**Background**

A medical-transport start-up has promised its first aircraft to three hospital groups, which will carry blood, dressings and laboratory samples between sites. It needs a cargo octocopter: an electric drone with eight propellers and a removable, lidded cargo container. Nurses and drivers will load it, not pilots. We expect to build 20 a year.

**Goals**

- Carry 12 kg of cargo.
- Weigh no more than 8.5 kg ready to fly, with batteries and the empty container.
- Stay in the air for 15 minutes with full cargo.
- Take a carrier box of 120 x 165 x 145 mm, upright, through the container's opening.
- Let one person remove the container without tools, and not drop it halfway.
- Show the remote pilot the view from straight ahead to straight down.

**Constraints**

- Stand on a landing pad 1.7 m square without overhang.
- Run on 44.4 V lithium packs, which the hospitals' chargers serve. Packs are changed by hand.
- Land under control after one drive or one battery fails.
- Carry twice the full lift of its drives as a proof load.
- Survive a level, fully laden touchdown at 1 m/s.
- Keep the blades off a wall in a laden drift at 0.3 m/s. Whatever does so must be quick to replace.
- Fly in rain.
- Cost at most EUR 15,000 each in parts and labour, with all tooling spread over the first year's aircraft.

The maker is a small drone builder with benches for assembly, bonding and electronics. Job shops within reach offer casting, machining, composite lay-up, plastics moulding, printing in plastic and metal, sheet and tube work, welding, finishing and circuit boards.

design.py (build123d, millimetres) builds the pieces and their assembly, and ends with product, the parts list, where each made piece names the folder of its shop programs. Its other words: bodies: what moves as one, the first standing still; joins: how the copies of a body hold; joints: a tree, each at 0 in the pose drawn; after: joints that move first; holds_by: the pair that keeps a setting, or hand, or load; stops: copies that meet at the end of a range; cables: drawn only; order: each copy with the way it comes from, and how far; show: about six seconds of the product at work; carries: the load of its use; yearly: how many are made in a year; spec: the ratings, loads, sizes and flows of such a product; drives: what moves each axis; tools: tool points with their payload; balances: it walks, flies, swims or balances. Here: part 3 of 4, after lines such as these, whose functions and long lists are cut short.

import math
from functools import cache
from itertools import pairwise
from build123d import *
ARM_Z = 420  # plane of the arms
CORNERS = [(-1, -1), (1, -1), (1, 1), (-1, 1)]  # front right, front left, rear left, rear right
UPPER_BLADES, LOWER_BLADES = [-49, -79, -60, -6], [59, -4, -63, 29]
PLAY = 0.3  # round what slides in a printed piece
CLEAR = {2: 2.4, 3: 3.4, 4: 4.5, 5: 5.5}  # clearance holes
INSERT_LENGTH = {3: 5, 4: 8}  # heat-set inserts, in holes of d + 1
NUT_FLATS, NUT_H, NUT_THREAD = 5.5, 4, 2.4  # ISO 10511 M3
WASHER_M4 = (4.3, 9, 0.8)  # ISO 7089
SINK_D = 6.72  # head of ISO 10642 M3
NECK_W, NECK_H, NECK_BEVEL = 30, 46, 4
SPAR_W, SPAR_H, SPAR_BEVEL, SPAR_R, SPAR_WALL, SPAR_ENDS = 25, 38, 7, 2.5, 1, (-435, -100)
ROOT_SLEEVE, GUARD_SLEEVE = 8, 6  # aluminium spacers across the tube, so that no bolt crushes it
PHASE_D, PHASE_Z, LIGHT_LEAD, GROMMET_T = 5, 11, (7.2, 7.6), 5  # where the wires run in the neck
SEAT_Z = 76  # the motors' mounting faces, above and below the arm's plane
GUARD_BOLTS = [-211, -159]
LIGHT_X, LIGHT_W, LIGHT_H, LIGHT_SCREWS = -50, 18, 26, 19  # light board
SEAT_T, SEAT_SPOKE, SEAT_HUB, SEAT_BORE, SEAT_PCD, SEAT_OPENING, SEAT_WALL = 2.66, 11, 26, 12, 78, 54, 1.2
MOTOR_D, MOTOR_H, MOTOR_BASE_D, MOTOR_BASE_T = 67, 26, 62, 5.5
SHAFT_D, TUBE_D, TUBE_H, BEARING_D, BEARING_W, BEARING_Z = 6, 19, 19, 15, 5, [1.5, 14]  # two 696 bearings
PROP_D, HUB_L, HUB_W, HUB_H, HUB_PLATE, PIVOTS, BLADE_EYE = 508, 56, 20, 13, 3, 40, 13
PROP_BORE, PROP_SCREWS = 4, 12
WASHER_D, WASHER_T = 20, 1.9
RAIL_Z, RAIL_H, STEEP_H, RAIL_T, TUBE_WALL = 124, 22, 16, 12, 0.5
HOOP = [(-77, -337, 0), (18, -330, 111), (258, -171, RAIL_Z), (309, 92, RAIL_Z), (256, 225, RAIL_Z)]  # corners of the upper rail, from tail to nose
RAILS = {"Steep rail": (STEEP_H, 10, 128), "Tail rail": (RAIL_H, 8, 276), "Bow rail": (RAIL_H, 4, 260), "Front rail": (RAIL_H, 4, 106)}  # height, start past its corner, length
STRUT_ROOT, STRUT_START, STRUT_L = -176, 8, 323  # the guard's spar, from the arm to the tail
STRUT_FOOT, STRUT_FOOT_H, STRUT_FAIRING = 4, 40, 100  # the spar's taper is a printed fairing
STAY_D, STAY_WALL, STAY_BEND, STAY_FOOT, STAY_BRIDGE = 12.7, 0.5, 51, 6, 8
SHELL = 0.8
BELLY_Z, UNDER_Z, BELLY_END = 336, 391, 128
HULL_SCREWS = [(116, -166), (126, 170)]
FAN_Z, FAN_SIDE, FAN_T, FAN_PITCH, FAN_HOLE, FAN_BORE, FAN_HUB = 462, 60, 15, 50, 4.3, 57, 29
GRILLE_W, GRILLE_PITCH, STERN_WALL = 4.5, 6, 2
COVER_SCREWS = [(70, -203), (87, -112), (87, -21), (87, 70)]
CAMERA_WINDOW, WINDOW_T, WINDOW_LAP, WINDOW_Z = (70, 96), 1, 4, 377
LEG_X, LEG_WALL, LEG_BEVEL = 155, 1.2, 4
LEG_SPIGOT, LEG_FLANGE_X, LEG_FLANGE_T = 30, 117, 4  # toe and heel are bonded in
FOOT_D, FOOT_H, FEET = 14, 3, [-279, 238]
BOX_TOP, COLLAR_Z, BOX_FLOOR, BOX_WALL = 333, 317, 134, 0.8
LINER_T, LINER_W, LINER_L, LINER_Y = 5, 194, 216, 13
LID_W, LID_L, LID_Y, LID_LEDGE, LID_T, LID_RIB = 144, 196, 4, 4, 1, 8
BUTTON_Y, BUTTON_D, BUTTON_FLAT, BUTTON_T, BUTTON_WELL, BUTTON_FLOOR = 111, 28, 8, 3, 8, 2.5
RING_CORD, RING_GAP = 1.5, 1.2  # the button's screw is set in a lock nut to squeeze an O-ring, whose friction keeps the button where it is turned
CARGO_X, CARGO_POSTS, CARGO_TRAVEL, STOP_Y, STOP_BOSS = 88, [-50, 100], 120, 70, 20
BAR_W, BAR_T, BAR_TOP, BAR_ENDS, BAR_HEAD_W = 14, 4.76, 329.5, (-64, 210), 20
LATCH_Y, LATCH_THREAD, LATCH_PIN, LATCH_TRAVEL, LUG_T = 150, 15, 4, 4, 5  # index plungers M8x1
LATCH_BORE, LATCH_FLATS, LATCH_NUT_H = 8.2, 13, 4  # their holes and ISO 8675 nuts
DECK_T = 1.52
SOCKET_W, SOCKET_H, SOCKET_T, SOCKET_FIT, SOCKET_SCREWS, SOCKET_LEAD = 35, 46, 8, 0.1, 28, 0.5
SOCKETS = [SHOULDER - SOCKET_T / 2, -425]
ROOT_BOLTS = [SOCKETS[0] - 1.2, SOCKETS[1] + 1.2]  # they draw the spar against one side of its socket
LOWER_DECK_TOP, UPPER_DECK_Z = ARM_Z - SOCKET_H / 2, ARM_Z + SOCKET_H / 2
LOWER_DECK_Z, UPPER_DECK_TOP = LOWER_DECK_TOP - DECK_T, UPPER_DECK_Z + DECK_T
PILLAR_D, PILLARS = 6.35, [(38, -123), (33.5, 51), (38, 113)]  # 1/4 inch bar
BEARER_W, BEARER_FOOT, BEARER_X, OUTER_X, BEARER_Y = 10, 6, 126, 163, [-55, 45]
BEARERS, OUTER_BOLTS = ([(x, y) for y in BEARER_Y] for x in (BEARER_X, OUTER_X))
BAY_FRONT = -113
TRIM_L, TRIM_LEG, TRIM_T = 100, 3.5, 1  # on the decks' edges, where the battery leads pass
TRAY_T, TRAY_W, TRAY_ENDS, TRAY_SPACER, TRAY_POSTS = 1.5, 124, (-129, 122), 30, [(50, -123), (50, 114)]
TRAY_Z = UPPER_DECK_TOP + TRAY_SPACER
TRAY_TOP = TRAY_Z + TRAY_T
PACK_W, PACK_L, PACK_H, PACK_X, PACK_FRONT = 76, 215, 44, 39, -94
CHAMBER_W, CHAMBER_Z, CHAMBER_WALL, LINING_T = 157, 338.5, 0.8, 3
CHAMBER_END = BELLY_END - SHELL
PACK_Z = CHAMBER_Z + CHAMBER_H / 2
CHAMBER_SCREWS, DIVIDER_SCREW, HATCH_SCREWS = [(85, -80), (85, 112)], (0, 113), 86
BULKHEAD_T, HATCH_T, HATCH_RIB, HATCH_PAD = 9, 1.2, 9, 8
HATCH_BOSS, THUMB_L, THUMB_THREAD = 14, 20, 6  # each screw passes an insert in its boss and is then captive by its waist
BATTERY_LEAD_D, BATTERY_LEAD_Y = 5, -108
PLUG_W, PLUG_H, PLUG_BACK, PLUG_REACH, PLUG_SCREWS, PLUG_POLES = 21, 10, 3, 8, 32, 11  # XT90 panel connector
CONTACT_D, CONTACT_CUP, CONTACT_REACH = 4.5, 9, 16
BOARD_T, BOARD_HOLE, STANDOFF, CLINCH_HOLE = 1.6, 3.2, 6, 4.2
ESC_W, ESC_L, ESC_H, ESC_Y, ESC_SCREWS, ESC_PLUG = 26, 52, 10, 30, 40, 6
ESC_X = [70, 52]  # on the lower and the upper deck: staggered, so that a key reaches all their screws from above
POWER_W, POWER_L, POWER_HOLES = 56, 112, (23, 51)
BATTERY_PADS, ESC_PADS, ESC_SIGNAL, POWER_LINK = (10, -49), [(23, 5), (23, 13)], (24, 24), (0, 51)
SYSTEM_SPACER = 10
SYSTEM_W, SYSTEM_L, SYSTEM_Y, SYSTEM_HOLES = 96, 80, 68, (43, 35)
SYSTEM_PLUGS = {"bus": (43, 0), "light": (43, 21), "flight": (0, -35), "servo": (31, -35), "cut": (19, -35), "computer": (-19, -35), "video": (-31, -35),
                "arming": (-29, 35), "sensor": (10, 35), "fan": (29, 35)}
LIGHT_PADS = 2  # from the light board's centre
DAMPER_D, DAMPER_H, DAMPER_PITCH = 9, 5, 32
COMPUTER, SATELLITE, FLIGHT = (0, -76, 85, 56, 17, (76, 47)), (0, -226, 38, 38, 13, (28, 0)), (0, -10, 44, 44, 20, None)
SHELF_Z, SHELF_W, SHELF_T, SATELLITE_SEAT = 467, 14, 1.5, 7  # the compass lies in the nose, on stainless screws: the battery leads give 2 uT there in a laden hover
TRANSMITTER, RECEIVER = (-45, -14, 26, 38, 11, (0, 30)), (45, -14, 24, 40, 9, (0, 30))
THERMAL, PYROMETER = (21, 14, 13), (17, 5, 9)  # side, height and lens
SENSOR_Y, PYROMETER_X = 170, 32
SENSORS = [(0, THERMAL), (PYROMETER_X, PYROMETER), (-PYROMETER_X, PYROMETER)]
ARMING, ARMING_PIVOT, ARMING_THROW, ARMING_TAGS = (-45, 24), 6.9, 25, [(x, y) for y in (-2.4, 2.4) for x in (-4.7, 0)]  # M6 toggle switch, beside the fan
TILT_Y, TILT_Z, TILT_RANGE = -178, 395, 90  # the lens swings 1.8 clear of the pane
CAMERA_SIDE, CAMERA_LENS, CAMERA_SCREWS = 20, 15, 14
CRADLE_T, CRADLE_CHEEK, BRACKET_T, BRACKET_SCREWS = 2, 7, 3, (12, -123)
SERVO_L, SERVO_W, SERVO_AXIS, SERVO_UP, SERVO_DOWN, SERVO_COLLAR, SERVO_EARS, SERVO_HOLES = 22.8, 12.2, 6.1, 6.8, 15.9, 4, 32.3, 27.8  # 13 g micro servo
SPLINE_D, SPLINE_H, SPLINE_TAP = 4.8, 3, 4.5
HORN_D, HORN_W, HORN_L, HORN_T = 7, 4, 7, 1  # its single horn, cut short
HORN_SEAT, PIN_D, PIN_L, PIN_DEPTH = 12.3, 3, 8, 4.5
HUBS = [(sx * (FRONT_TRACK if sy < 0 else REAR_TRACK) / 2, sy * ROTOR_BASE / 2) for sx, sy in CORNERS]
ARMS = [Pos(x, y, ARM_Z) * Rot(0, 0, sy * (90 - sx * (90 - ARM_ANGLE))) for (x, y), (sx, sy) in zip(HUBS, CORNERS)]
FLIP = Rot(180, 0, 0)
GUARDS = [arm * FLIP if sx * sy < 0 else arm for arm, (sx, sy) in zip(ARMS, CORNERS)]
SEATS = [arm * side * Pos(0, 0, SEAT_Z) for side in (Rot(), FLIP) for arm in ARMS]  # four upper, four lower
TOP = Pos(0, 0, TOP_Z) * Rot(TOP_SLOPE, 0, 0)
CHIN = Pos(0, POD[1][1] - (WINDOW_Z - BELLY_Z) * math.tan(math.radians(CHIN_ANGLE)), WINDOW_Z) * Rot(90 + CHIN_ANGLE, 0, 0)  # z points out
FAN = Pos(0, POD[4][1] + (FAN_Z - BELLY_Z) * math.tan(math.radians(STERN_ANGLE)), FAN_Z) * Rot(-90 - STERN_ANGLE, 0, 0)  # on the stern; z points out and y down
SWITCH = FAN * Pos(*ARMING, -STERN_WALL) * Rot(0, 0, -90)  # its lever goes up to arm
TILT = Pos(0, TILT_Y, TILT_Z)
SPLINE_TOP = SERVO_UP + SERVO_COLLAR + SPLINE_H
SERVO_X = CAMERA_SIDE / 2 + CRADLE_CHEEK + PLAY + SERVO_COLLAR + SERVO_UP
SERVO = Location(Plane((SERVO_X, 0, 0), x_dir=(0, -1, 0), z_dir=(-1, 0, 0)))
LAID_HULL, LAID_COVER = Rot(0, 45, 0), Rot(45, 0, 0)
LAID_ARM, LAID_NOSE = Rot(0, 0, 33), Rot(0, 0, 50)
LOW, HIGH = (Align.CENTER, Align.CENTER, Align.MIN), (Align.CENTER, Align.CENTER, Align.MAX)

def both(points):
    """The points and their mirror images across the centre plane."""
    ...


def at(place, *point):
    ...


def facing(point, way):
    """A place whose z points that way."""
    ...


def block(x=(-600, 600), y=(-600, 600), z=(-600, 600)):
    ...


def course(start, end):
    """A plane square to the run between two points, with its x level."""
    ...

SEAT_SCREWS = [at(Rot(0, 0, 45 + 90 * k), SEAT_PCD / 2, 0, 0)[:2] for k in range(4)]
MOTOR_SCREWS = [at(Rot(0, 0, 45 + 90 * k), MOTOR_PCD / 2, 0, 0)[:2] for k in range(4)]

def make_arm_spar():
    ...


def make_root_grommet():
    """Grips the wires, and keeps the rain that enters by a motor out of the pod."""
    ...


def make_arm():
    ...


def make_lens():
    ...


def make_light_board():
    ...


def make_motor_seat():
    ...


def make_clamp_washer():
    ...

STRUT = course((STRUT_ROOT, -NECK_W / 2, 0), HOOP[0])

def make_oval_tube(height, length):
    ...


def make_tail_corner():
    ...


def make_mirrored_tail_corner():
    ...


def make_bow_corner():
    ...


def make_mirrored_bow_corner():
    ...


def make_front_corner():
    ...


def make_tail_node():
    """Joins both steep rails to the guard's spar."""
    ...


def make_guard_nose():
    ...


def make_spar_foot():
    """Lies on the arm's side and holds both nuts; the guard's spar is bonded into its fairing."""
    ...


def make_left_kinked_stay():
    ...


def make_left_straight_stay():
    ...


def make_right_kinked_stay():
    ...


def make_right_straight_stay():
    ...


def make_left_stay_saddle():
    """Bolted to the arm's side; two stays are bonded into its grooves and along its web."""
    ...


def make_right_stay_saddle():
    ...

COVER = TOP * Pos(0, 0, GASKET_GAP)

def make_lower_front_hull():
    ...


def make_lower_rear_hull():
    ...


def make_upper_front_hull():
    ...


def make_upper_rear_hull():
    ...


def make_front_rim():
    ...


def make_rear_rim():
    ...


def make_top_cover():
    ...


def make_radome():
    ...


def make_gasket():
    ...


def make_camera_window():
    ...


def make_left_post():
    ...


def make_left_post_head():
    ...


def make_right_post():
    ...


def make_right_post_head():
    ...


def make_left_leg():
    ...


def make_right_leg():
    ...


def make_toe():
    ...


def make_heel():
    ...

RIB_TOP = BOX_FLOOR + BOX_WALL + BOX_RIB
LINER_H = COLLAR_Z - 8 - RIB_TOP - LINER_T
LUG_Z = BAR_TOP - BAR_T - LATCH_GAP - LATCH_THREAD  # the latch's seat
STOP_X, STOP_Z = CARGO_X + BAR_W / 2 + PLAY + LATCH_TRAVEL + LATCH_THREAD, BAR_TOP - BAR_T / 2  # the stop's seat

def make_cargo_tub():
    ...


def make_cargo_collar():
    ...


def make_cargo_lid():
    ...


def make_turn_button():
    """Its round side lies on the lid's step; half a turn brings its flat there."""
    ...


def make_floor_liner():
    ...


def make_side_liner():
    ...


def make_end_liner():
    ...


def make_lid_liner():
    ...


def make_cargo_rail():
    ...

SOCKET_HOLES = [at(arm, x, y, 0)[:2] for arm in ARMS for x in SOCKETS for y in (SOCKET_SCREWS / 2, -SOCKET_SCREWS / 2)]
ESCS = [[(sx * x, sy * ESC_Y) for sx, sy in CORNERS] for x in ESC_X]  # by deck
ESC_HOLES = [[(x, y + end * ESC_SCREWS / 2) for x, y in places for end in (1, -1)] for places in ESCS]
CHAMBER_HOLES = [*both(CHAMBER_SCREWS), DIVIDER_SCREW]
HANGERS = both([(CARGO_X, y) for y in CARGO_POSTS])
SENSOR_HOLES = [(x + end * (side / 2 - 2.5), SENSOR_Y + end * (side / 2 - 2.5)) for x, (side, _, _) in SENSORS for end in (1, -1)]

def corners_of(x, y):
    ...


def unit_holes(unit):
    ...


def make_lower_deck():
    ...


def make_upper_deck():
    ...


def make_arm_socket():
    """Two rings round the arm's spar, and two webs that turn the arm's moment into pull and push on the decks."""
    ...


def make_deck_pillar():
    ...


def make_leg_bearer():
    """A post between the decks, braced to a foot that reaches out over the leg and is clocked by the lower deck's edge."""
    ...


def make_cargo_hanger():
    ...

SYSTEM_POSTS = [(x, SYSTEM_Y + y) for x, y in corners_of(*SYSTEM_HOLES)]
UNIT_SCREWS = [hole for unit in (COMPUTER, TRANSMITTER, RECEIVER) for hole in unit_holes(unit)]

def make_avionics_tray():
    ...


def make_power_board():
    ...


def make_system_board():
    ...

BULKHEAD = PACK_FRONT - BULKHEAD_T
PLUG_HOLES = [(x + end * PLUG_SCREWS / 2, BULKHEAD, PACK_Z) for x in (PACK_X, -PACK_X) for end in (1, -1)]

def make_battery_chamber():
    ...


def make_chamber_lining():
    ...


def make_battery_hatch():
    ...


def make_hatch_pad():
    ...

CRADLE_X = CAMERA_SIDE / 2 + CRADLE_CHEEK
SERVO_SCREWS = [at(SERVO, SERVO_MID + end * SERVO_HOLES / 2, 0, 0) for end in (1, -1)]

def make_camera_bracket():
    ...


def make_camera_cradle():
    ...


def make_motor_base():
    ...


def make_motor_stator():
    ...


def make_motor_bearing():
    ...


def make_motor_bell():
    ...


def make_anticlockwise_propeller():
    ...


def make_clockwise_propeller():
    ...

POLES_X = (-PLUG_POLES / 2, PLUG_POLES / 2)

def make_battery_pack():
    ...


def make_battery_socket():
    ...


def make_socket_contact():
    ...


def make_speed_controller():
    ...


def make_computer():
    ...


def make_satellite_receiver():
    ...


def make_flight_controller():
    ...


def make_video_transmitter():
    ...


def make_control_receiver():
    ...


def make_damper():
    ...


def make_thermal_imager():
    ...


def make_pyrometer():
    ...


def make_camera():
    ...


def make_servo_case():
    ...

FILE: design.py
def make_servo_output():
    with BuildPart() as output:
        with Locations((0, 0, SPLINE_TOP)):
            Cylinder(SPLINE_D / 2, SPLINE_H + 5.9, align=HIGH)
        with Locations((0, 0, SPLINE_TOP + HORN_T)):  # the horn, on its spline
            Cylinder(HORN_D / 2, SPLINE_H + HORN_T - PLAY, align=HIGH)
        with BuildSketch(Plane.XY.offset(SPLINE_TOP + HORN_T)), Locations((-HORN_L / 2, 0)):
            SlotCenterToCenter(HORN_L, HORN_W)
        extrude(amount=-1.5)
        with Locations((0, 0, SPLINE_TOP + HORN_T)):
            CounterBoreHole(1, CLEAR[2] / 2, HORN_T, HORN_T + SPLINE_TAP)
    return output.part


def make_switch_body():
    with BuildPart() as body:
        Box(13.2, 12.2, 9.7, align=HIGH)
        Cylinder(3, 9, align=LOW)
        with Locations(*[(x, y, -9.7) for x, y in ARMING_TAGS]):
            Box(0.8, 2, 4.2, align=HIGH)
        with Locations((0, 0, 9)):
            Hole(2.2, 4.4)
    return body.part


def make_switch_lever():
    with BuildPart() as lever:
        with Locations(Location((0, 0, ARMING_PIVOT), (0, -ARMING_THROW / 2, 0))):
            Sphere(2.16)
            Cone(1, 1.5, 12.6, align=LOW)
    return lever.part


def make_fan_frame():
    with BuildPart() as frame:
        with BuildSketch():
            RectangleRounded(FAN_SIDE, FAN_SIDE, 4)
            Circle(FAN_BORE / 2, mode=Mode.SUBTRACT)
            with GridLocations(FAN_PITCH, FAN_PITCH, 2, 2):
                Circle(FAN_HOLE / 2, mode=Mode.SUBTRACT)
        extrude(amount=FAN_T)
        with BuildSketch():  # the motor's base on its three struts, at the outlet
            Circle(FAN_HUB / 2)
            with PolarLocations((FAN_HUB + FAN_BORE) / 4, 3, 90):
                Rectangle((FAN_BORE - FAN_HUB) / 2 + 2, 3.8)
        extrude(amount=2.4)
    return frame.part


def make_fan_rotor():
    low, high = 2.8, FAN_T - 0.5
    with BuildPart() as rotor:
        with Locations((0, 0, (low + high) / 2)):
            Cylinder(FAN_HUB / 2, high - low)
            with PolarLocations((FAN_HUB + FAN_BORE) / 4, 7):
                Box((FAN_BORE - FAN_HUB) / 2 + 6, 16, 0.9, rotation=(38, 0, 0))
            Cylinder(FAN_BORE / 2 - 0.8, high - low, mode=Mode.INTERSECT)
    return rotor.part


def make_plunger_body():
    with BuildPart() as body:
        Cylinder(4, LATCH_THREAD, align=HIGH)
        with BuildSketch():
            RegularPolygon(5, 6, major_radius=False)
        extrude(amount=5)
        Hole(LATCH_PIN / 2 + 0.03)
    return body.part


def make_plunger_pin():
    tip = -LATCH_THREAD - LATCH_TRAVEL
    with BuildPart() as pin:
        with BuildSketch(Plane.XZ):
            Polygon((0, tip), (LATCH_PIN / 2 - 0.3, tip), (LATCH_PIN / 2, tip + 0.3), (LATCH_PIN / 2, 5), (5.6, 5), (6, 11), (9, 15), (9, 18), (6, 22), (0, 22), align=None)
        revolve(axis=Axis.Z)
    return pin.part


# ---- Bought: fasteners
def key_socket(size, top, depth):
    with BuildSketch(Plane.XY.offset(top)) as hexagon:
        RegularPolygon(size / 2, 6, major_radius=False)
    extrude(hexagon.sketch, amount=-depth, mode=Mode.SUBTRACT)


def make_button_screw(d, length):
    head, high, key = {3: (5.7, 1.65, 2), 4: (7.6, 2.2, 2.5), 5: (9.5, 2.75, 3)}[d]
    with BuildPart() as screw:
        with BuildSketch(Plane.XZ):
            with BuildLine():
                Polyline((0.7 * key, high), (0, high), (0, -length), (d / 2, -length), (d / 2, 0), (head / 2, 0), (head / 2, 0.15 * high))
                RadiusArc((head / 2, 0.15 * high), (0.7 * key, high), -0.6 * head)
            make_face()
        revolve(axis=Axis.Z)
        key_socket(key, high, 0.6 * high)
    return screw.part


def make_cap_screw(d, length):
    head, key = {2: (3.8, 1.5), 3: (5.5, 2.5)}[d]
    with BuildPart() as screw:
        Cylinder(d / 2, length, align=HIGH)
        Cylinder(head / 2, d, align=LOW)
        key_socket(key, d, d / 2)
    return screw.part


def make_sunk_screw(length):
    with BuildPart() as screw:
        Cylinder(1.5, length, align=HIGH)
        Cone(1.5, SINK_D / 2, SINK_D / 2 - 1.5, align=HIGH)
        key_socket(2, 0, 1.1)
    return screw.part


def make_tapping_screw(d, length):
    with BuildPart() as screw:
        Cylinder(d / 2, length - 0.8 * d, align=HIGH)
        with Locations((0, 0, -length)):
            Cone(0.1 * d, d / 2, 0.8 * d, align=LOW)
        Cylinder(0.95 * d, 0.8 * d, align=LOW)
        with Locations((0, 0, 0.8 * d)):
            for turn in (0, 90):
                Box(d, 0.25 * d, 0.8 * d, rotation=(0, 0, turn), mode=Mode.SUBTRACT)
    return screw.part


def make_thumb_screw():
    with BuildPart() as screw:
        with BuildSketch(Plane.XZ):
            waist = THUMB_THREAD - THUMB_L
            Polygon((0, -THUMB_L), (2, -THUMB_L), (2, waist), (1.4, waist), (1.4, 0), (4, 0), (4, 6), (8, 6), (8, 9.5), (0, 9.5), align=None)
        revolve(axis=Axis.Z)
        with Locations((0, 0, 8)), PolarLocations(8, 24):
            Box(0.6, 0.6, 6, rotation=(0, 0, 45), mode=Mode.SUBTRACT)
    return screw.part


def make_sleeve(d, outside, length, align=LOW):
    """Heat-set inserts, clinch standoffs, spacers and washers."""
    with BuildPart() as sleeve:
        Cylinder(outside / 2, length, align=align)
        Hole(d / 2)
    return sleeve.part


def make_thin_nut(d, flats, height):
    with BuildPart() as nut:
        with BuildSketch():
            RegularPolygon(flats / 2, 6, major_radius=False)
            Circle(d / 2, mode=Mode.SUBTRACT)
        extrude(amount=height)
    return nut.part


def make_lock_nut():
    with BuildPart() as nut:
        add(make_thin_nut(3, NUT_FLATS, NUT_THREAD))
        add(make_sleeve(3, NUT_FLATS - 0.3, NUT_H))
    return nut.part


def make_clinch_nut():
    with BuildPart() as nut:
        Cylinder(3.15, 1.5, align=LOW)
        Cylinder(CLINCH_HOLE / 2, 0.9, align=HIGH)
        Hole(1.5)
    return nut.part


def make_edge_trim():
    with BuildPart() as trim:
        add(block((-TRIM_L / 2, TRIM_L / 2), (-TRIM_LEG, TRIM_T), (-TRIM_T, DECK_T + TRIM_T)))
        fillet(trim.edges().filter_by(Axis.X).group_by(Axis.Y)[-1], TRIM_T)
        add(block(y=(-TRIM_LEG, 0), z=(0, DECK_T)), mode=Mode.SUBTRACT)
    return trim.part


def make_dowel():
    with BuildPart() as dowel:
        Cylinder(PIN_D / 2, PIN_L, align=LOW)
        chamfer(dowel.edges().filter_by(GeomType.CIRCLE), 0.3)
    return dowel.part


def make_button_ring():
    with BuildPart() as o_ring:
        Torus((3 + RING_CORD) / 2, RING_CORD / 2)
    return o_ring.part


def make_foot():
    with BuildPart() as foot:
        Cone(0.42 * FOOT_D, FOOT_D / 2, FOOT_H, align=HIGH)
    return foot.part


# ---- Where the copies go
UP, DOWN, AHEAD, ASTERN, LEFT, RIGHT = (0, 0, 1), (0, 0, -1), (0, -1, 0), (0, 1, 0), (1, 0, 0), (-1, 0, 0)
ROTORS = [Pos(x, y, ARM_Z + up * SEAT_Z) * Rot(0, 0, angle) * (Rot() if up > 0 else FLIP)
          for up, angles in ((1, UPPER_BLADES), (-1, LOWER_BLADES)) for (x, y), angle in zip(HUBS, angles)]
LIGHTS = [arm * Location(Plane.YZ.offset(LIGHT_X)) for arm in ARMS]
DECKS = [LOWER_DECK_Z, UPPER_DECK_Z]
SYSTEM_Z = TRAY_TOP + SYSTEM_SPACER
HATCH = Location(Plane((0, BELLY_END, PACK_Z), x_dir=RIGHT, z_dir=ASTERN))
COOLER = FAN * Pos(0, 0, -STERN_WALL) * FLIP
BUTTON = Pos(0, BUTTON_Y, BOX_TOP - BUTTON_WELL)
LATCH, STOP = Pos(CARGO_X, LATCH_Y, LUG_Z) * FLIP, Pos(STOP_X, STOP_Y, STOP_Z) * Rot(0, 90, 0)
LINER_Z = RIB_TOP + LINER_T + LINER_H / 2


def standing(points, z):
    return [Pos(x, y, z) for x, y in points]


def hanging(points, z):
    return [Pos(x, y, z) * FLIP for x, y in points]


def hoop(k, up):
    """A corner of the upper (1) or the lower (-1) hoop."""
    x, y, z = HOOP[k]
    return x, y, up * z


def rail_places(name):
    k = list(RAILS).index(name)
    return [guard * Location(course(hoop(k, up), hoop(k + 1, up)).offset(RAILS[name][1])) for guard in GUARDS for up in (1, -1)]


# Fasteners, by the joint that they make; z points out of the work
SEAT_PLACES = [seat * Pos(x, y) for seat in SEATS for x, y in SEAT_SCREWS]

ROOT_PLACES = [guard * facing((x, -SPAR_W / 2, 0), ASTERN) for guard in GUARDS for x in ROOT_BOLTS]
GUARD_PLACES = [guard * Location(Plane((x, -NECK_W / 2, 0), x_dir=LEFT, z_dir=ASTERN)) for guard in GUARDS for x in GUARD_BOLTS]
LEG_PLACES = hanging(both(BEARERS), UNDER_Z - LEG_FLANGE_T) + standing(both(OUTER_BOLTS), LOWER_DECK_TOP + BEARER_FOOT)
HULL_PLACES = hanging(both(HULL_SCREWS), ARM_Z)
COVER_PLACES = [COVER * Pos(x, y) for x, y in both(COVER_SCREWS)]
CHAMBER_PLACES = standing(CHAMBER_HOLES, LOWER_DECK_Z)
BEARER_PLACES = [Pos(x, y, LOWER_DECK_TOP) * Rot(0, 0, 180 * (x < 0)) for x, y in both(BEARERS)]
HATCH_PLACES = [facing((x, CHAMBER_END, PACK_Z), ASTERN) for x in (HATCH_SCREWS, -HATCH_SCREWS)]
BRACKET_PLACES = hanging(both([BRACKET_SCREWS]), LOWER_DECK_TOP)


def raised(places, height):
    return [place * Pos(0, 0, height) for place in places]


if __name__ == "__main__":
    arm, arm_spar, grommet, lens, light_board = LAID_ARM.inverse() * make_arm(), make_arm_spar(), make_root_grommet(), make_lens(), make_light_board()
    nose, node, spar, spar_foot = LAID_NOSE.inverse() * make_guard_nose(), make_tail_node(), make_oval_tube(RAIL_H, STRUT_L), make_spar_foot()
    steep_rail, tail_rail, bow_rail, front_rail = (make_oval_tube(height, length) for height, _, length in RAILS.values())
    tail_corner, bow_corner, front_corner = make_tail_corner(), make_bow_corner(), make_front_corner()
    mirrored_tail_corner, mirrored_bow_corner = make_mirrored_tail_corner(), make_mirrored_bow_corner()
    left_saddle, left_kinked, left_straight = make_left_stay_saddle(), make_left_kinked_stay(), make_left_straight_stay()
    right_saddle, right_kinked, right_straight = make_right_stay_saddle(), make_right_kinked_stay(), make_right_straight_stay()
    seat, base, stator, bearing, bell = make_motor_seat(), make_motor_base(), make_motor_stator(), make_motor_bearing(), make_motor_bell()
    anticlockwise, clockwise, washer = make_anticlockwise_propeller(), make_clockwise_propeller(), make_clamp_washer()
    socket, pillar, bearer, hanger, cargo_rail = make_arm_socket(), make_deck_pillar(), make_leg_bearer(), make_cargo_hanger(), make_cargo_rail()
    controller, power_board, damper, pyrometer = make_speed_controller(), make_power_board(), make_damper(), make_pyrometer()
    pack, plug, contact, lining, pad = make_battery_pack(), make_battery_socket(), make_socket_contact(), make_chamber_lining(), make_hatch_pad()
    toe, heel, foot, side_liner, end_liner = make_toe(), make_heel(), make_foot(), make_side_liner(), make_end_liner()
    plunger_body, plunger_pin, plunger_nut = make_plunger_body(), make_plunger_pin(), make_thin_nut(8, LATCH_FLATS, LATCH_NUT_H)
    m3x6, m3x8, m3x12, m4x8, m4x12, m4x20 = (make_button_screw(*size) for size in ((3, 6), (3, 8), (3, 12), (4, 8), (4, 12), (4, 20)))
    m2x5, m3x20, m3x45, sunk, long_sunk = make_cap_screw(2, 5), make_cap_screw(3, 20), make_cap_screw(3, 45), make_sunk_screw(8), make_sunk_screw(12)
    small_tapper, large_tapper, fan_screw, thumb_screw = make_tapping_screw(2.2, 6.5), make_tapping_screw(2.9, 9.5), make_tapping_screw(4.8, 9.5), make_thumb_screw()
    insert, large_insert = (make_sleeve(d, d + 1, length, HIGH) for d, length in INSERT_LENGTH.items())
    clinch_nut, lock_nut, leg_washer, trim = make_clinch_nut(), make_lock_nut(), make_sleeve(*WASHER_M4), make_edge_trim()
    root_sleeve, guard_sleeve = make_sleeve(4, ROOT_SLEEVE, SPAR_W), make_sleeve(3.2, GUARD_SLEEVE, NECK_W)
    standoff, long_spacer, short_spacer = make_sleeve(3, CLINCH_HOLE, STANDOFF), make_sleeve(3, 6, TRAY_SPACER), make_sleeve(3, 6, SYSTEM_SPACER)
    assembly = Compound(children=[
        Pos(0, 0, LOWER_DECK_Z) * make_lower_deck(),  # Lower deck-1
        Pos(0, 0, UPPER_DECK_Z) * make_upper_deck(),  # Upper deck-1
        *[place * Location(Plane.YZ.offset(sum(SOCKETS) / 2)) * socket for place in ARMS],  # Arm socket
        *[place * m3x8 for place in hanging(SOCKET_HOLES, LOWER_DECK_Z) + standing(SOCKET_HOLES, UPPER_DECK_TOP)],  # Deck screw
        *[place * m4x8 for place in standing(both(BEARERS), UPPER_DECK_TOP)],  # Bearer screw
        *[place * m4x8 for place in standing(HANGERS, LOWER_DECK_TOP)],  # Hanger screw
        *[place * pillar for place in standing(both(PILLARS), LOWER_DECK_TOP)],  # Deck pillar
        *[place * m3x6 for place in hanging(both(PILLARS), LOWER_DECK_Z) + standing(both(PILLARS), UPPER_DECK_TOP)],  # Pillar screw
        *[place * bearer for place in BEARER_PLACES],  # Leg bearer
        *[place * end * large_insert for place in BEARER_PLACES for end in (FLIP, Pos(0, 0, SOCKET_H))],  # Bearer insert
        *[Pos(0, BAY_FRONT, z) * trim for z in DECKS],  # Edge trim
        *[place * hanger for place in standing(HANGERS, BAR_TOP)],  # Cargo hanger
        *[Pos(x, 0, BAR_TOP - BAR_T) * cargo_rail for x in (CARGO_X, -CARGO_X)],  # Cargo rail
        *[place * long_sunk for place in hanging(HANGERS, BAR_TOP - BAR_T)],  # Rail screw
        *[place * arm for place in ARMS],  # Arm
        *[place * arm_spar for place in ARMS],  # Arm spar
        *[place * Location(Plane.YZ.offset(SPAR_ENDS[0])) * grommet for place in ARMS],  # Root grommet
        *[place * root_sleeve for place in ROOT_PLACES],  # Root sleeve
        *[place * m4x12 for place in raised(ROOT_PLACES, (SOCKET_W + SPAR_W) / 2)],  # Root bolt
        *[place * guard_sleeve for place in GUARD_PLACES],  # Guard sleeve
        *[place * light_board for place in LIGHTS[:2]],  # Green light board
        *[place * light_board for place in LIGHTS[2:]],  # Red light board
        *[place * Pos(0, y, BOARD_T) * small_tapper for place in LIGHTS for y in (LIGHT_SCREWS / 2, -LIGHT_SCREWS / 2)],  # Light screw
        *[place * lens for place in ARMS[:2]],  # Green lens
        *[place * lens for place in ARMS[2:]],  # Red lens
        *[place * seat for place in SEATS],  # Motor seat
        *[place * insert for place in raised(SEAT_PLACES, -SEAT_T)],  # Seat insert
        *[place * sunk for place in SEAT_PLACES],  # Seat screw
        *[place * base for place in SEATS],  # Motor base
        *[place * stator for place in SEATS],  # Motor stator
        *[place * Pos(0, 0, z) * bearing for place in SEATS for z in BEARING_Z],  # Motor bearing
        *[place * bell for place in ROTORS],  # Motor bell
        *[place * screw * m4x8 for place in SEATS for screw in hanging(MOTOR_SCREWS, -SEAT_T)],  # Motor screw
        *[place * anticlockwise for place in raised(ROTORS[:4], MOTOR_H + HUB_H / 2)],  # Anticlockwise propeller
        *[place * FLIP * clockwise for place in raised(ROTORS[4:], MOTOR_H + HUB_H / 2)],  # Clockwise propeller
        *[place * washer for place in raised(ROTORS, MOTOR_H + HUB_H)],  # Clamp washer
        *[place * Pos(x, 0, MOTOR_H + HUB_H + WASHER_T) * m3x20 for place in ROTORS for x in (PROP_SCREWS / 2, -PROP_SCREWS / 2)],  # Propeller screw
        *[place * steep_rail for place in rail_places("Steep rail")],  # Steep rail
        *[place * tail_rail for place in rail_places("Tail rail")],  # Tail rail
        *[place * bow_rail for place in rail_places("Bow rail")],  # Bow rail
        *[place * front_rail for place in rail_places("Front rail")],  # Front rail
        *[place * Pos(hoop(1, 1)) * tail_corner for place in GUARDS],  # Tail corner
        *[place * Pos(hoop(1, -1)) * mirrored_tail_corner for place in GUARDS],  # Mirrored tail corner
        *[place * Pos(hoop(2, 1)) * bow_corner for place in GUARDS],  # Bow corner
        *[place * Pos(hoop(2, -1)) * mirrored_bow_corner for place in GUARDS],  # Mirrored bow corner
        *[place * Pos(hoop(3, up)) * front_corner for place in GUARDS for up in (1, -1)],  # Front corner
        *[place * nose for place in GUARDS],  # Guard nose
        *[place * node for place in GUARDS],  # Tail node
        *[place * Location(STRUT.offset(STRUT_START)) * spar for place in GUARDS],  # Guard spar
        *[place * spar_foot for place in GUARDS],  # Spar foot
        *[place * left_saddle for place in GUARDS[1:3]],  # Left stay saddle
        *[place * left_kinked for place in GUARDS[1:3]],  # Left kinked stay
        *[place * left_straight for place in GUARDS[1:3]],  # Left straight stay
        *[place * right_saddle for place in GUARDS[::3]],  # Right stay saddle
        *[place * right_kinked for place in GUARDS[::3]],  # Right kinked stay
        *[place * right_straight for place in GUARDS[::3]],  # Right straight stay
        *[place * FLIP * lock_nut for place in raised(GUARD_PLACES, -STRUT_FOOT)],  # Guard nut
        *[place * m3x45 for place in raised(GUARD_PLACES, NECK_W + STAY_FOOT)],  # Guard bolt
        Pos() * make_lower_front_hull(),  # Lower front hull-1
        LAID_HULL.inverse() * make_lower_rear_hull(),  # Lower rear hull-1
        Pos() * make_upper_front_hull(),  # Upper front hull-1
        LAID_HULL.inverse() * make_upper_rear_hull(),  # Upper rear hull-1
        *[place * insert for place in HULL_PLACES],  # Hull insert
        *[place * m3x8 for place in raised(HULL_PLACES, 3)],  # Hull screw
        Pos() * make_front_rim(),  # Front rim-1
        Pos() * make_rear_rim(),  # Rear rim-1
        TOP * make_gasket(),  # Gasket-1
        COVER * LAID_COVER.inverse() * make_top_cover(),  # Top cover-1
        COVER * make_radome(),  # Radome-1
        *[place * insert for place in COVER_PLACES],  # Cover insert
        *[place * m3x6 for place in raised(COVER_PLACES, 1.6)],  # Cover screw
        CHIN * Pos(0, 0, -SHELL - WINDOW_T) * make_camera_window(),  # Camera window-1
        Pos() * make_left_post(),  # Left post-1
        Pos() * make_right_post(),  # Right post-1
        Pos() * make_left_post_head(),  # Left post head-1
        Pos() * make_right_post_head(),  # Right post head-1
        COOLER * make_fan_frame(),  # Fan frame-1
        COOLER * make_fan_rotor(),  # Fan rotor-1
        *[FAN * Pos(x, y) * fan_screw for x, y in corners_of(FAN_PITCH / 2, FAN_PITCH / 2)],  # Fan screw
        Pos(LEG_X, 0, 0) * make_left_leg(),  # Left leg-1
        Pos(-LEG_X, 0, 0) * make_right_leg(),  # Right leg-1
        *[Pos(x, 0, 0) * toe for x in (LEG_X, -LEG_X)],  # Toe
        *[Pos(x, 0, 0) * heel for x in (LEG_X, -LEG_X)],  # Heel
        *[place * foot for place in standing(both([(LEG_X, y) for y in FEET]), FOOT_H)],  # Foot
        *[place * large_insert for place in standing(both(OUTER_BOLTS), UNDER_Z)],  # Leg insert
        *[place * leg_washer for place in LEG_PLACES],  # Leg washer
        *[place * m4x20 for place in raised(LEG_PLACES, WASHER_M4[2])],  # Leg bolt
        Pos() * make_battery_chamber(),  # Battery chamber-1
        *[place * insert for place in CHAMBER_PLACES],  # Chamber insert
        *[place * large_insert for place in HATCH_PLACES + raised(HATCH_PLACES, SHELL + HATCH_BOSS)],  # Hatch insert
        *[place * m3x6 for place in raised(CHAMBER_PLACES, DECK_T)],  # Chamber screw
        *[Pos(x, PACK_FRONT + PACK_L / 2, z) * lining for x in (PACK_X, -PACK_X) for z in (PACK_Z - PACK_H / 2 - LINING_T, PACK_Z + PACK_H / 2)],  # Chamber lining
        *[Pos(x, BULKHEAD, PACK_Z) * plug for x in (PACK_X, -PACK_X)],  # Battery socket
        *[Pos(x + pole, BULKHEAD, PACK_Z) * contact for x in (PACK_X, -PACK_X) for pole in POLES_X],  # Socket contact
        *[facing(hole, AHEAD) * Pos(0, 0, 2) * large_tapper for hole in PLUG_HOLES],  # Socket screw
        *[Pos(x, PACK_FRONT + PACK_L / 2, PACK_Z) * pack for x in (PACK_X, -PACK_X)],  # Battery pack
        HATCH * make_battery_hatch(),  # Battery hatch-1
        *[HATCH * Pos(x, 0, -HATCH_PAD) * pad for x in (PACK_X, -PACK_X)],  # Hatch pad
        *[place * thumb_screw for place in raised(HATCH_PLACES, SHELL + HATCH_BOSS)],  # Thumb screw
        *[Pos(x, y, z + DECK_T) * Rot(0, 0, 180 * (y < 0)) * controller for z, places in zip(DECKS, ESCS) for x, y in places],  # Speed controller
        *[place * clinch_nut for z, holes in zip(DECKS, ESC_HOLES) for place in hanging(holes, z)],  # Controller nut
        *[place * m3x12 for z, holes in zip(DECKS, ESC_HOLES) for place in standing(holes, z + DECK_T + ESC_H - 2)],  # Controller screw
        *[place * standoff for z in DECKS for place in standing(corners_of(*POWER_HOLES), z)],  # Standoff
        *[Pos(0, 0, z + STANDOFF) * power_board for z in DECKS],  # Power board
        *[place * m3x6 for z in DECKS for place in standing(corners_of(*POWER_HOLES), z + STANDOFF + BOARD_T)],  # Board screw
        Pos(0, 0, TRAY_Z) * make_avionics_tray(),  # Avionics tray-1
        *[place * long_spacer for place in standing(both(TRAY_POSTS), UPPER_DECK_TOP)],  # Tray spacer
        *[place * m3x6 for place in hanging(both(TRAY_POSTS), UPPER_DECK_Z) + standing(both(TRAY_POSTS), TRAY_TOP)],  # Tray screw
        *[place * short_spacer for place in standing(SYSTEM_POSTS, TRAY_TOP)],  # Board spacer
        Pos(0, SYSTEM_Y, SYSTEM_Z) * make_system_board(),  # System board-1
        *[place * m3x6 for place in standing(SYSTEM_POSTS, SYSTEM_Z + BOARD_T)],  # Board screw
        *[place * m3x6 for place in hanging(SYSTEM_POSTS + UNIT_SCREWS, TRAY_Z)],  # Unit screw
        *[Pos(FLIGHT[0] + x, FLIGHT[1] + y, TRAY_TOP) * damper for x, y in corners_of(DAMPER_PITCH / 2, DAMPER_PITCH / 2)],  # Damper
        Pos(*FLIGHT[:2], TRAY_TOP + DAMPER_H) * make_flight_controller(),  # Flight controller-1
        Pos(*COMPUTER[:2], TRAY_TOP) * make_computer(),  # Navigation computer-1
        Pos(*SATELLITE[:2], SHELF_Z) * make_satellite_receiver(),  # Satellite receiver-1
        *[place * insert for place in standing(unit_holes(SATELLITE), SHELF_Z)],  # Shelf insert
        *[place * m3x12 for place in standing(unit_holes(SATELLITE), SHELF_Z + SATELLITE_SEAT)],  # Shelf screw
        Pos(*TRANSMITTER[:2], TRAY_TOP) * make_video_transmitter(),  # Video transmitter-1
        Pos(*RECEIVER[:2], TRAY_TOP) * make_control_receiver(),  # Control receiver-1
        Pos(0, SENSOR_Y, LOWER_DECK_TOP) * make_thermal_imager(),  # Thermal imager-1
        *[Pos(x, SENSOR_Y, LOWER_DECK_TOP) * pyrometer for x, _ in SENSORS[1:]],  # Pyrometer
        *[place * m2x5 for place in hanging(SENSOR_HOLES, LOWER_DECK_Z)],  # Sensor screw
        SWITCH * make_switch_body(),  # Arming switch-1
        SWITCH * make_switch_lever(),  # Arming lever-1
        SWITCH * Pos(0, 0, STERN_WALL) * make_thin_nut(6, 8, 2),  # Switch nut-1
        TILT * make_camera_bracket(),  # Camera bracket-1
        *[place * insert for place in BRACKET_PLACES],  # Bracket insert
        *[place * m3x6 for place in raised(BRACKET_PLACES, DECK_T)],  # Bracket screw
        TILT * SERVO * make_servo_case(),  # Servo case-1
        TILT * SERVO * make_servo_output(),  # Servo output-1
        *[TILT * facing(screw, LEFT) * small_tapper for screw in SERVO_SCREWS],  # Servo screw
        TILT * make_camera_cradle(),  # Camera cradle-1
        TILT * facing((PIN_DEPTH - CRADLE_X, 0, 0), RIGHT) * make_dowel(),  # Cradle pin-1
        TILT * facing((HORN_SEAT, 0, 0), RIGHT) * m2x5,  # Horn screw-1
        TILT * make_camera(),  # Camera-1
        *[TILT * facing((x, CAMERA_SIDE / 2 + CRADLE_T, 0), ASTERN) * m2x5 for x in (CAMERA_SCREWS / 2, -CAMERA_SCREWS / 2)],  # Camera screw
        Pos() * make_cargo_tub(),  # Cargo tub-1
        Pos() * make_cargo_collar(),  # Cargo collar-1
        Pos(0, LID_Y, BOX_TOP) * make_cargo_lid(),  # Cargo lid-1
        BUTTON * make_turn_button(),  # Turn button-1
        BUTTON * Pos(0, 0, BUTTON_T + RING_GAP / 2) * make_button_ring(),  # Button ring-1
        BUTTON * Pos(0, 0, BUTTON_T + RING_GAP) * m3x12,  # Button screw-1
        BUTTON * Pos(0, 0, -BUTTON_FLOOR) * Rot(0, 0, 90) * FLIP * lock_nut,  # Button nut-1
        Pos(0, LINER_Y, RIB_TOP) * make_floor_liner(),  # Floor liner-1
        *[Pos(side * (LINER_W / 2), LINER_Y, LINER_Z) * Rot(0, side * 90, 0) * side_liner for side in (1, -1)],  # Side liner
        *[Pos(0, LINER_Y + end * (LINER_L / 2 - LINER_T), LINER_Z) * Rot(-end * 90, 0, 0) * end_liner for end in (1, -1)],  # End liner
        Pos(0, LID_Y - 3, BOX_TOP - LID_T - LID_RIB - LINER_T) * make_lid_liner(),  # Lid liner-1
        *[place * plunger_body for place in (LATCH, STOP)],  # Plunger body
        *[place * plunger_pin for place in (LATCH, STOP)],  # Plunger pin
        *[place * FLIP * plunger_nut for place in raised([LATCH * Rot(0, 0, 90), STOP], -LUG_T)],  # Plunger nut
    ])


# ---- The product
def copies(name, first, count=1):
    return [f"{name}-{k}" for k in range(first, first + count)]


def share(name, k, count):
    """The k-th lot of count copies."""
    return copies(name, k * count + 1, count)


def made(name, material, finish):
    return {name: {"folder": name.lower().replace(" ", "_"), "material": material, "finish": finish}}


def tapped(d, pitch, holes, way, depth):
    return [{"male": False, "d": d, "pitch": pitch, "from": list(hole), "to": list(Vector(hole) + Vector(way) * depth)} for hole in holes]


def unit_threads(unit):
    return tapped(3, 0.5, [(u - unit[0], v - unit[1], 0) for u, v in unit_holes(unit)], UP, 6)


def sensor_threads(side):
    return tapped(2, 0.4, [(end * (side / 2 - 2.5), end * (side / 2 - 2.5), 0) for end in (1, -1)], UP, 4.5)


def bought(name, material, finish, grams, threads=()):
    return {"bought": name, "material": material, "finish": finish, "grams": grams, "threads": list(threads)}


def carbon_tube(height, length):
    section = (2 * (height - RAIL_T) + math.pi * (RAIL_T - TUBE_WALL)) * TUBE_WALL
    return bought(f"carbon fibre tube, flat-oval {height} x {RAIL_T} x {TUBE_WALL}, cut to {length}", "carbon composite", f"{CARBON} plastic", round(section * length * 0.00155, 1))


def hoop_chain(k, lower):
    """The pieces of one hoop of a guard, from its tail to its nose."""
    rail, hand = 2 * k + lower + 1, ("Mirrored tail", "Mirrored bow") if lower else ("Tail", "Bow")
    return [f"Tail node-{k + 1}", f"Steep rail-{rail}", f"{hand[0]} corner-{k + 1}", f"Tail rail-{rail}", f"{hand[1]} corner-{k + 1}", f"Bow rail-{rail}",
            f"Front corner-{rail}", f"Front rail-{rail}", f"Guard nose-{k + 1}"]


def toward(place, *way):
    return [round(v, 4) for v in Vector(at(place, *way)) - place.position]


def put(names, way, travel=30):
    return {"put": [names] if isinstance(names, str) else names, "from": list(way), "travel": travel}


def group(name, first, *steps):
    return {"group": name, "steps": [{"put": [first] if isinstance(first, str) else first}, *steps]}


def cable(d, colour, points, first="frame"):
    """A lead along straight runs, with a bend of 3.3 diameters at each corner."""
    points = [Vector(p) for p in points]
    ways = [(b - a).normalized() for a, b in zip(points, points[1:])]
    through = [(points[0], ways[0])]
    for corner, before, after in zip(points[1:], ways, ways[1:]):
        reach = 3.3 * d * math.tan(math.radians(before.get_angle(after)) / 2)
        through += [(corner - before * reach, before), (corner + after * reach, after)]
    through.append((points[-1], ways[-1]))
    return {"d": d, "finish": f"{colour} rubber",
            "through": [[first if k == 0 else "frame", [round(v, 2) for v in p], [round(v, 4) for v in way]] for k, (p, way) in enumerate(through)]}


def arch(start, end, top):
    return [start, (*start[:2], top), (*end[:2], top), end]


def system_plug(name, side=1, end=1):
    x, y = SYSTEM_PLUGS[name]
    return [(side * x, SYSTEM_Y + end * y, SYSTEM_Z + BOARD_T + rise) for rise in (15 if name == "bus" else 11, 0)]


def phase_wires(k, up):
    """From a motor to its controller. In two arms the bundles change decks, so that each bus drives two rotors of each direction."""
    (sx, sy), level = CORNERS[k], up * (1 if k % 2 else -1)
    inside = [(-21, 0, up * SEAT_Z), (-21, 0, up * 58), (-80, 0, up * PHASE_Z)]
    if level != up:
        inside += [(-300, 0, up * PHASE_Z), (-311, up * 3, up * PHASE_Z), (-345, up * 3, level * PHASE_Z), (-356, 0, level * PHASE_Z)]
    x, z = ESC_X[level > 0], DECKS[level > 0] + DECK_T + ESC_H / 2
    near = (sx * (x + 6), sy * (76 + 8 * (level > 0 or sy > 0)), z)
    return cable(PHASE_D, "black", [at(ARMS[k], *p) for p in [*inside, (SPAR_ENDS[0] - 5, 0, level * PHASE_Z)]] + [near, (sx * x, sy * (ESC_Y + ESC_L / 2 + ESC_PLUG), z)])


def shifted(points, step, side=1):
    """The way of the next core in a lead."""
    return [Vector(point) + Vector(0.6 * side, 0.6, 0.8) * step for point in points]


def light_lead(k, pole):
    sx, sy = CORNERS[k]
    inside = [at(ARMS[k], x, sx * y, z) for x, y, z in ((-80, 0, 0), (-120, *LIGHT_LEAD), (SPAR_ENDS[0] - 19, *LIGHT_LEAD))]
    x, y, _ = inside[-1]
    plug = system_plug("light", sx, sy)
    rise = [(x, y, TRAY_TOP + 8), (x, plug[0][1] - 20, TRAY_TOP + 8)] if sy < 0 else [(x, y, TRAY_Z - 12)]
    way = shifted([*inside, *rise, (sx * 70, *plug[0][1:]), plug[0]], pole, sx)
    return cable(1.2, "red" if pole > 0 else "black", [*[at(ARMS[k], x, 0, pole * LIGHT_PADS) for x in (LIGHT_X, LIGHT_X - 12)], *way, (way[-1].X, *plug[1][1:])])


def servo_lead(core, colour):
    plug = system_plug("servo")
    way = shifted([at(TILT * SERVO, 0, 0, -SERVO_DOWN), (57, TILT_Y, TILT_Z), (57, -150, 455), (70, -130, UNIT_Z), (66, 0, UNIT_Z), (66, *plug[0][1:]), plug[0]], 1.5 * core, -1.5)
    return cable(1.2, colour, [(SERVO_X + SERVO_DOWN, way[0].Y, way[0].Z), *way[1:], (way[-1].X, *plug[1][1:])])


def arming_lead(core, tag):
    plug = [(x + 1.25 * (core - 1.5), y, z) for x, y, z in system_plug("arming")]
    return cable(1.2, "yellow", [at(SWITCH, *tag, -13.9), at(SWITCH, *tag, -26), (-56 + 2 * core, 135, plug[0][2]), *plug])


def fan_lead(pole):
    plug = system_plug("fan")
    way = shifted([at(COOLER, FAN_SIDE / 2 + 12, 0, 4), (42, 150, plug[0][2]), plug[0]], pole, 1.2)
    return cable(1.2, "red" if pole > 0 else "black", [(FAN_SIDE / 2, way[0].Y, way[0].Z), *way, (way[-1].X, *plug[1][1:])])


def bus_wiring(deck_z, pack_x, esc_x):
    """One bus: from its battery socket to its board, and from there to four controllers."""
    board, top = deck_z + STANDOFF + BOARD_T, deck_z + DECK_T + ESC_H
    leads = [cable(BATTERY_LEAD_D, colour, arch((pack_x + pole * PLUG_POLES / 2, BATTERY_LEAD_Y, PACK_Z + CONTACT_D / 2), (pole * BATTERY_PADS[0], BATTERY_PADS[1], board), board + 17))
             for pole, colour in ((-1, "red"), (1, "black"))]
    for sx, sy in CORNERS:
        for (x, y), d, colour in zip([*ESC_PADS, ESC_SIGNAL], (3, 3, 1.6), ("red", "black", "white")):
            leads.append(cable(d, colour, arch((sx * x, sy * y, board), (sx * (esc_x - 6), sy * (y + 3), top), top + 10.5)))
    return leads


MOTOR = "brushless outrunner motor 6007, 160 KV, 12S, 44.4 V, 25 A, 1100 W"
SERVO_NAME = "hobby servo micro 13 g, metal gears, 4.8 to 6 V, 0.18 N m, with single horn"
SWITCH_NAME = "miniature toggle switch with M6 bush, two poles, 30 V 3 A"
FAN_NAME = "axial fan 60 x 60 x 15 with brushless motor, 12 V, 0.13 A, 28 m3/h"
PANEL_SOCKET = "XT90 panel connector with pins, 90 A, 120 A for bursts"
PLUNGER = "index plunger M8x1, pin 4, travel 4, no rest position"
BLACK, YELLOW, WHITE, ANODISED, CARBON = "black paint", "#f2cf12 paint", "white paint", "black anodised", "#2b2b2d"
ROTOR_NAMES = [f"{end} {side} {level} rotor" for level in ("upper", "lower") for end, side in (("front", "right"), ("front", "left"), ("rear", "left"), ("rear", "right"))]
PROPELLERS = copies("Anticlockwise propeller", 1, 4) + copies("Clockwise propeller", 1, 4)
LENSES, LIGHT_BOARDS = (copies(f"Green {name}", 1, 2) + copies(f"Red {name}", 1, 2) for name in ("lens", "light board"))
SADDLES, KINKED, STRAIGHT = ([f"{side} {name}-{k}" for side, k in (("Right", 1), ("Left", 1), ("Left", 2), ("Right", 2))] for name in ("stay saddle", "kinked stay", "straight stay"))
HOOP_STAYS = [(STRAIGHT[k], KINKED[k]) if sx > 0 else (KINKED[k], STRAIGHT[k]) for k, (sx, _) in enumerate(CORNERS)]
LEGS, POSTS, POST_HEADS = ([f"{side} {name}-1" for side in ("Left", "Right")] for name in ("leg", "post", "post head"))
UPPER_HULLS, BOTH_DECKS = ["Upper front hull-1", "Upper rear hull-1"], ["Lower deck-1", "Upper deck-1"]
LINERS = ["Floor liner-1", *copies("Side liner", 1, 2), *copies("End liner", 1, 2)]
TRAY_UNITS = ["Navigation computer-1", "Video transmitter-1", "Control receiver-1"]

pieces = {}
for names, material, finish in (
        ("Arm, Guard nose, Tail node, Spar foot, Left stay saddle, Right stay saddle", "PA12", f"{CARBON} paint"),
        ("Tail corner, Mirrored tail corner, Bow corner, Mirrored bow corner, Front corner", "PA12", f"{CARBON} paint"),
        ("Lower front hull, Lower rear hull, Upper front hull, Upper rear hull, Radome, Battery hatch, Cargo tub, Cargo collar, Cargo lid", "PA12", BLACK),
        ("Top cover, Left post, Right post, Left post head, Right post head", "PA12", YELLOW),
        ("Left leg, Right leg, Toe, Heel", "PA12", BLACK),
        ("Front rim, Rear rim", "PA12", WHITE),
        ("Turn button, Leg bearer, Battery chamber", "PA12", "grey plastic"),
        ("Camera bracket, Camera cradle", "PA12", BLACK),  # so that the pane does not mirror them
        ("Arm socket, Deck pillar, Cargo hanger, Motor seat, Clamp washer", "aluminium 6061-T6", ANODISED),
        ("Left kinked stay, Left straight stay, Right kinked stay, Right straight stay", "aluminium 6061-T6", ANODISED),
        ("Lower deck, Upper deck, Cargo rail", "aluminium 7075-T6", ANODISED),
        ("Avionics tray", "phenolic laminate", "dark grey plastic"),
        ("Camera window", "acrylic", "clear"),
        ("Gasket, Root grommet, Chamber lining, Hatch pad, Floor liner, Side liner, End liner, Lid liner", "foam", "grey foam"),
        ("Power board, System board, Green light board, Red light board", "FR4", "green plastic")):
    for name in names.split(", "):
        pieces |= made(name, material, finish)
pieces |= {f"{colour} lens": {"folder": "lens", "material": "PA12", "finish": finish} for colour, finish in (("Green", "#46e010 plastic"), ("Red", "#e01808 plastic"))}
for names, standard in (
        ("Bearer screw, Hanger screw, Motor screw", "ISO7380 M4x8"), ("Leg bolt", "ISO7380 M4x20"), ("Root bolt", "ISO7380 M4x12"), ("Leg washer", "ISO7089 M4"),
        ("Deck screw, Hull screw", "ISO7380 M3x8"), ("Controller screw, Shelf screw, Button screw", "ISO7380 M3x12"), ("Guard nut, Button nut", "ISO10511 M3"), ("Button ring", f"ORING 3x{RING_CORD}"),
        ("Cover screw, Chamber screw, Pillar screw, Board screw, Tray screw, Unit screw, Bracket screw", "ISO7380 M3x6"),
        ("Seat screw", "ISO10642 M3x8"), ("Rail screw", "ISO10642 M3x12"), ("Propeller screw", "ISO4762 M3x20"), ("Guard bolt", "ISO4762 M3x45"),
        ("Sensor screw, Camera screw, Horn screw", "ISO4762 M2x5"),
        ("Light screw, Servo screw", "TAPPING 2.2x6.5"), ("Socket screw", "TAPPING 2.9x9.5"), ("Fan screw", "TAPPING 4.8x9.5"), ("Controller nut", "CLINCH M3"),
        ("Seat insert, Hull insert, Cover insert, Chamber insert, Bracket insert, Shelf insert", "INSERT M3x5"), ("Bearer insert, Leg insert, Hatch insert", "INSERT M4x8"),
        ("Standoff", f"STANDOFF M3x{STANDOFF}"), ("Cradle pin", "ISO2338 3x8"), ("Foot", f"FOOT {FOOT_D}x{FOOT_H}"),
        ("Plunger nut", "ISO4035 M8x1")):  # with the fine pitch it is ISO 8675
    pieces |= {name: {"bought": standard} for name in names.split(", ")}

pieces["Shelf screw"] |= {"material": "stainless steel 316", "finish": "stainless steel"}  # A4, not magnetic, beside the compass
pieces |= {name: carbon_tube(height, length) for name, (height, _, length) in RAILS.items()}
pieces |= {
    "Guard spar": carbon_tube(RAIL_H, STRUT_L),
    "Arm spar": bought(f"carbon fibre tube, octagonal {SPAR_W} x {SPAR_H} x {SPAR_WALL}, cut to {SPAR_ENDS[1] - SPAR_ENDS[0]} and drilled", "carbon composite", f"{CARBON} plastic", 54),
    "Root sleeve": bought("aluminium round spacer M4 x 25, threaded, outside 8", "aluminium", "aluminium", 2.7, tapped(4, 0.7, [(0, 0, 0)], UP, SPAR_W)),
    "Guard sleeve": bought("aluminium round spacer M3 x 30, plain, outside 6", "aluminium", "aluminium", 1.6),
    "Fan frame": bought(FAN_NAME, "pbt, glass-filled, with the motor's stator", "black plastic", 24.4),
    "Fan rotor": bought(FAN_NAME, "pbt, glass-filled, with the motor's magnet", "black plastic", 16.8),
    "Motor base": bought(MOTOR, "aluminium", ANODISED, 28, tapped(4, 0.7, [(x, y, 0) for x, y in MOTOR_SCREWS], UP, MOTOR_BASE_T)),
    "Motor stator": bought(MOTOR, "copper on silicon steel", "copper", 80),
    "Motor bearing": bought(MOTOR, "bearing steel", "steel", 3.5),
    "Motor bell": bought(MOTOR, "aluminium, steel and magnets", "#3a3a3c paint", 65, tapped(3, 0.5, both([(PROP_SCREWS / 2, 0, MOTOR_H)]), DOWN, 6)),
    "Anticlockwise propeller": bought("folding propeller 20 x 6.6 with winglets, anticlockwise", "carbon composite", "#3a3a3c plastic", 38),
    "Clockwise propeller": bought("folding propeller 20 x 6.6 with winglets, clockwise", "carbon composite", "#3a3a3c plastic", 38),
    "Battery pack": bought("lithium polymer battery pack 12S, 44.4 V, 5 Ah, 25 C, in a hard case with handle, protection board, 100 A fuse, thermistor "
                           "and anti-spark XT90 connector", "lithium polymer", "blue plastic", 1420),
    "Edge trim": bought("rubber edge trim, U 3.5 x 4.5 for 1.5 sheet, cut to 100", "rubber", "black rubber", 1.2),
    "Battery socket": bought(PANEL_SOCKET, "nylon", "yellow plastic", 4),
    "Socket contact": bought(PANEL_SOCKET, "brass", "gold plated", 2.5),
    "Speed controller": bought("brushless speed controller 12S, 40 A, opto", "aluminium and circuit board", "red anodised", 26),
    "Flight controller": bought("flight controller with three inertial units, 5 V 3 W", "aluminium and circuit board", "orange paint", 45),
    "Navigation computer": bought("single-board computer with heat sink, 5 V 6 W", "aluminium and circuit board", "aluminium", 65, unit_threads(COMPUTER)),
    "Satellite receiver": bought("GNSS receiver with patch aerial and compass, 5 V 0.5 W", "ceramic and circuit board", "black plastic", 22),
    "Video transmitter": bought("video transmitter 5.8 GHz, 800 mW, 32 channels, with aerial, 12 V 4 W", "aluminium and circuit board", "blue anodised", 16, unit_threads(TRANSMITTER)),
    "Control receiver": bought("control receiver 2.4 GHz, 12 channels, with aerial, 5 V 0.5 W", "plastic and circuit board", "black plastic", 10, unit_threads(RECEIVER)),
    "Thermal imager": bought("thermal camera core 320 x 256, 5 V 0.5 W", "aluminium", ANODISED, 12, sensor_threads(THERMAL[0])),
    "Pyrometer": bought("infrared pyrometer module, 5 V 0.01 W", "steel and circuit board", "steel", 3, sensor_threads(PYROMETER[0])),
    "Camera": bought("video camera 20 x 20, 12 V 1 W", "plastic and glass", "black plastic", 9, tapped(2, 0.4, both([(CAMERA_SCREWS / 2, CAMERA_SIDE / 2, 0)]), AHEAD, 4.5)),
    "Damper": bought("self-adhesive gel damper 9 x 5", "silicone", "blue rubber", 0.4),
    "Servo case": bought(SERVO_NAME, "pa6, glass-filled", "black plastic", 12.7),
    "Servo output": bought(SERVO_NAME, "brass, with a pom horn", "white plastic", 1.1, tapped(2, 0.4, [(0, 0, SPLINE_TOP)], DOWN, SPLINE_TAP)),
    "Arming switch": bought(SWITCH_NAME, "brass and thermoset plastic", "nickel plated", 4.5, [{"male": True, "d": 6, "pitch": 0.75, "from": [0, 0, 0.5], "to": [0, 0, 9]}]),
    "Arming lever": bought(SWITCH_NAME, "brass", "chrome", 0.9),
    "Switch nut": bought("panel nut M6x0.75, 8 across flats", "brass", "nickel plated", 0.5, tapped(6, 0.75, [(0, 0, 0)], UP, 2)),
    "Plunger body": bought(PLUNGER, "zinc steel", "zinc steel", 6, [{"male": True, "d": 8, "pitch": 1, "from": [0, 0, -1], "to": [0, 0, -LATCH_THREAD]}]),
    "Plunger pin": bought(PLUNGER, "steel pin, blackened, with a pa6 knob", "black", 6),
    "Thumb screw": bought("captive knurled thumb screw M4 x 20, with collar and waisted shank, head 16 x 9.5", "stainless steel", "steel", 9.1,
                          [{"male": True, "d": 4, "pitch": 0.7, "from": [0, 0, THUMB_THREAD - THUMB_L], "to": [0, 0, -THUMB_L]}]),
    "Tray spacer": bought("aluminium round spacer M3 x 30, threaded, outside 6", "aluminium", "aluminium", 1.8, tapped(3, 0.5, [(0, 0, 0)], UP, TRAY_SPACER)),
    "Board spacer": bought("aluminium round spacer M3 x 10, threaded, outside 6", "aluminium", "aluminium", 0.6, tapped(3, 0.5, [(0, 0, 0)], UP, SYSTEM_SPACER)),
}

pressed = [
    *[(insert, f"Arm-{k + 1}") for k in range(4) for insert in share("Seat insert", k, 4) + share("Seat insert", k + 4, 4)],
    *[(insert, f"Leg bearer-{k + 1}") for k in range(4) for insert in share("Bearer insert", k, 2)], *zip(copies("Leg insert", 1, 4), LEGS * 2),
    *[(f"{name}-{k + 1}", UPPER_HULLS[y > 0]) for name, screws in (("Hull insert", HULL_SCREWS), ("Cover insert", COVER_SCREWS)) for k, (_, y) in enumerate(both(screws))],
    *[(insert, "Battery chamber-1") for insert in copies("Chamber insert", 1, 5) + copies("Hatch insert", 1, 2)], *[(insert, "Battery hatch-1") for insert in copies("Hatch insert", 3, 2)],
    *[(insert, "Camera bracket-1") for insert in copies("Bracket insert", 1, 2)], *[(insert, UPPER_HULLS[0]) for insert in copies("Shelf insert", 1, 2)],
    *[(fastener, deck) for k, deck in enumerate(BOTH_DECKS) for fastener in share("Standoff", k, 4) + share("Controller nut", k, 8)]]
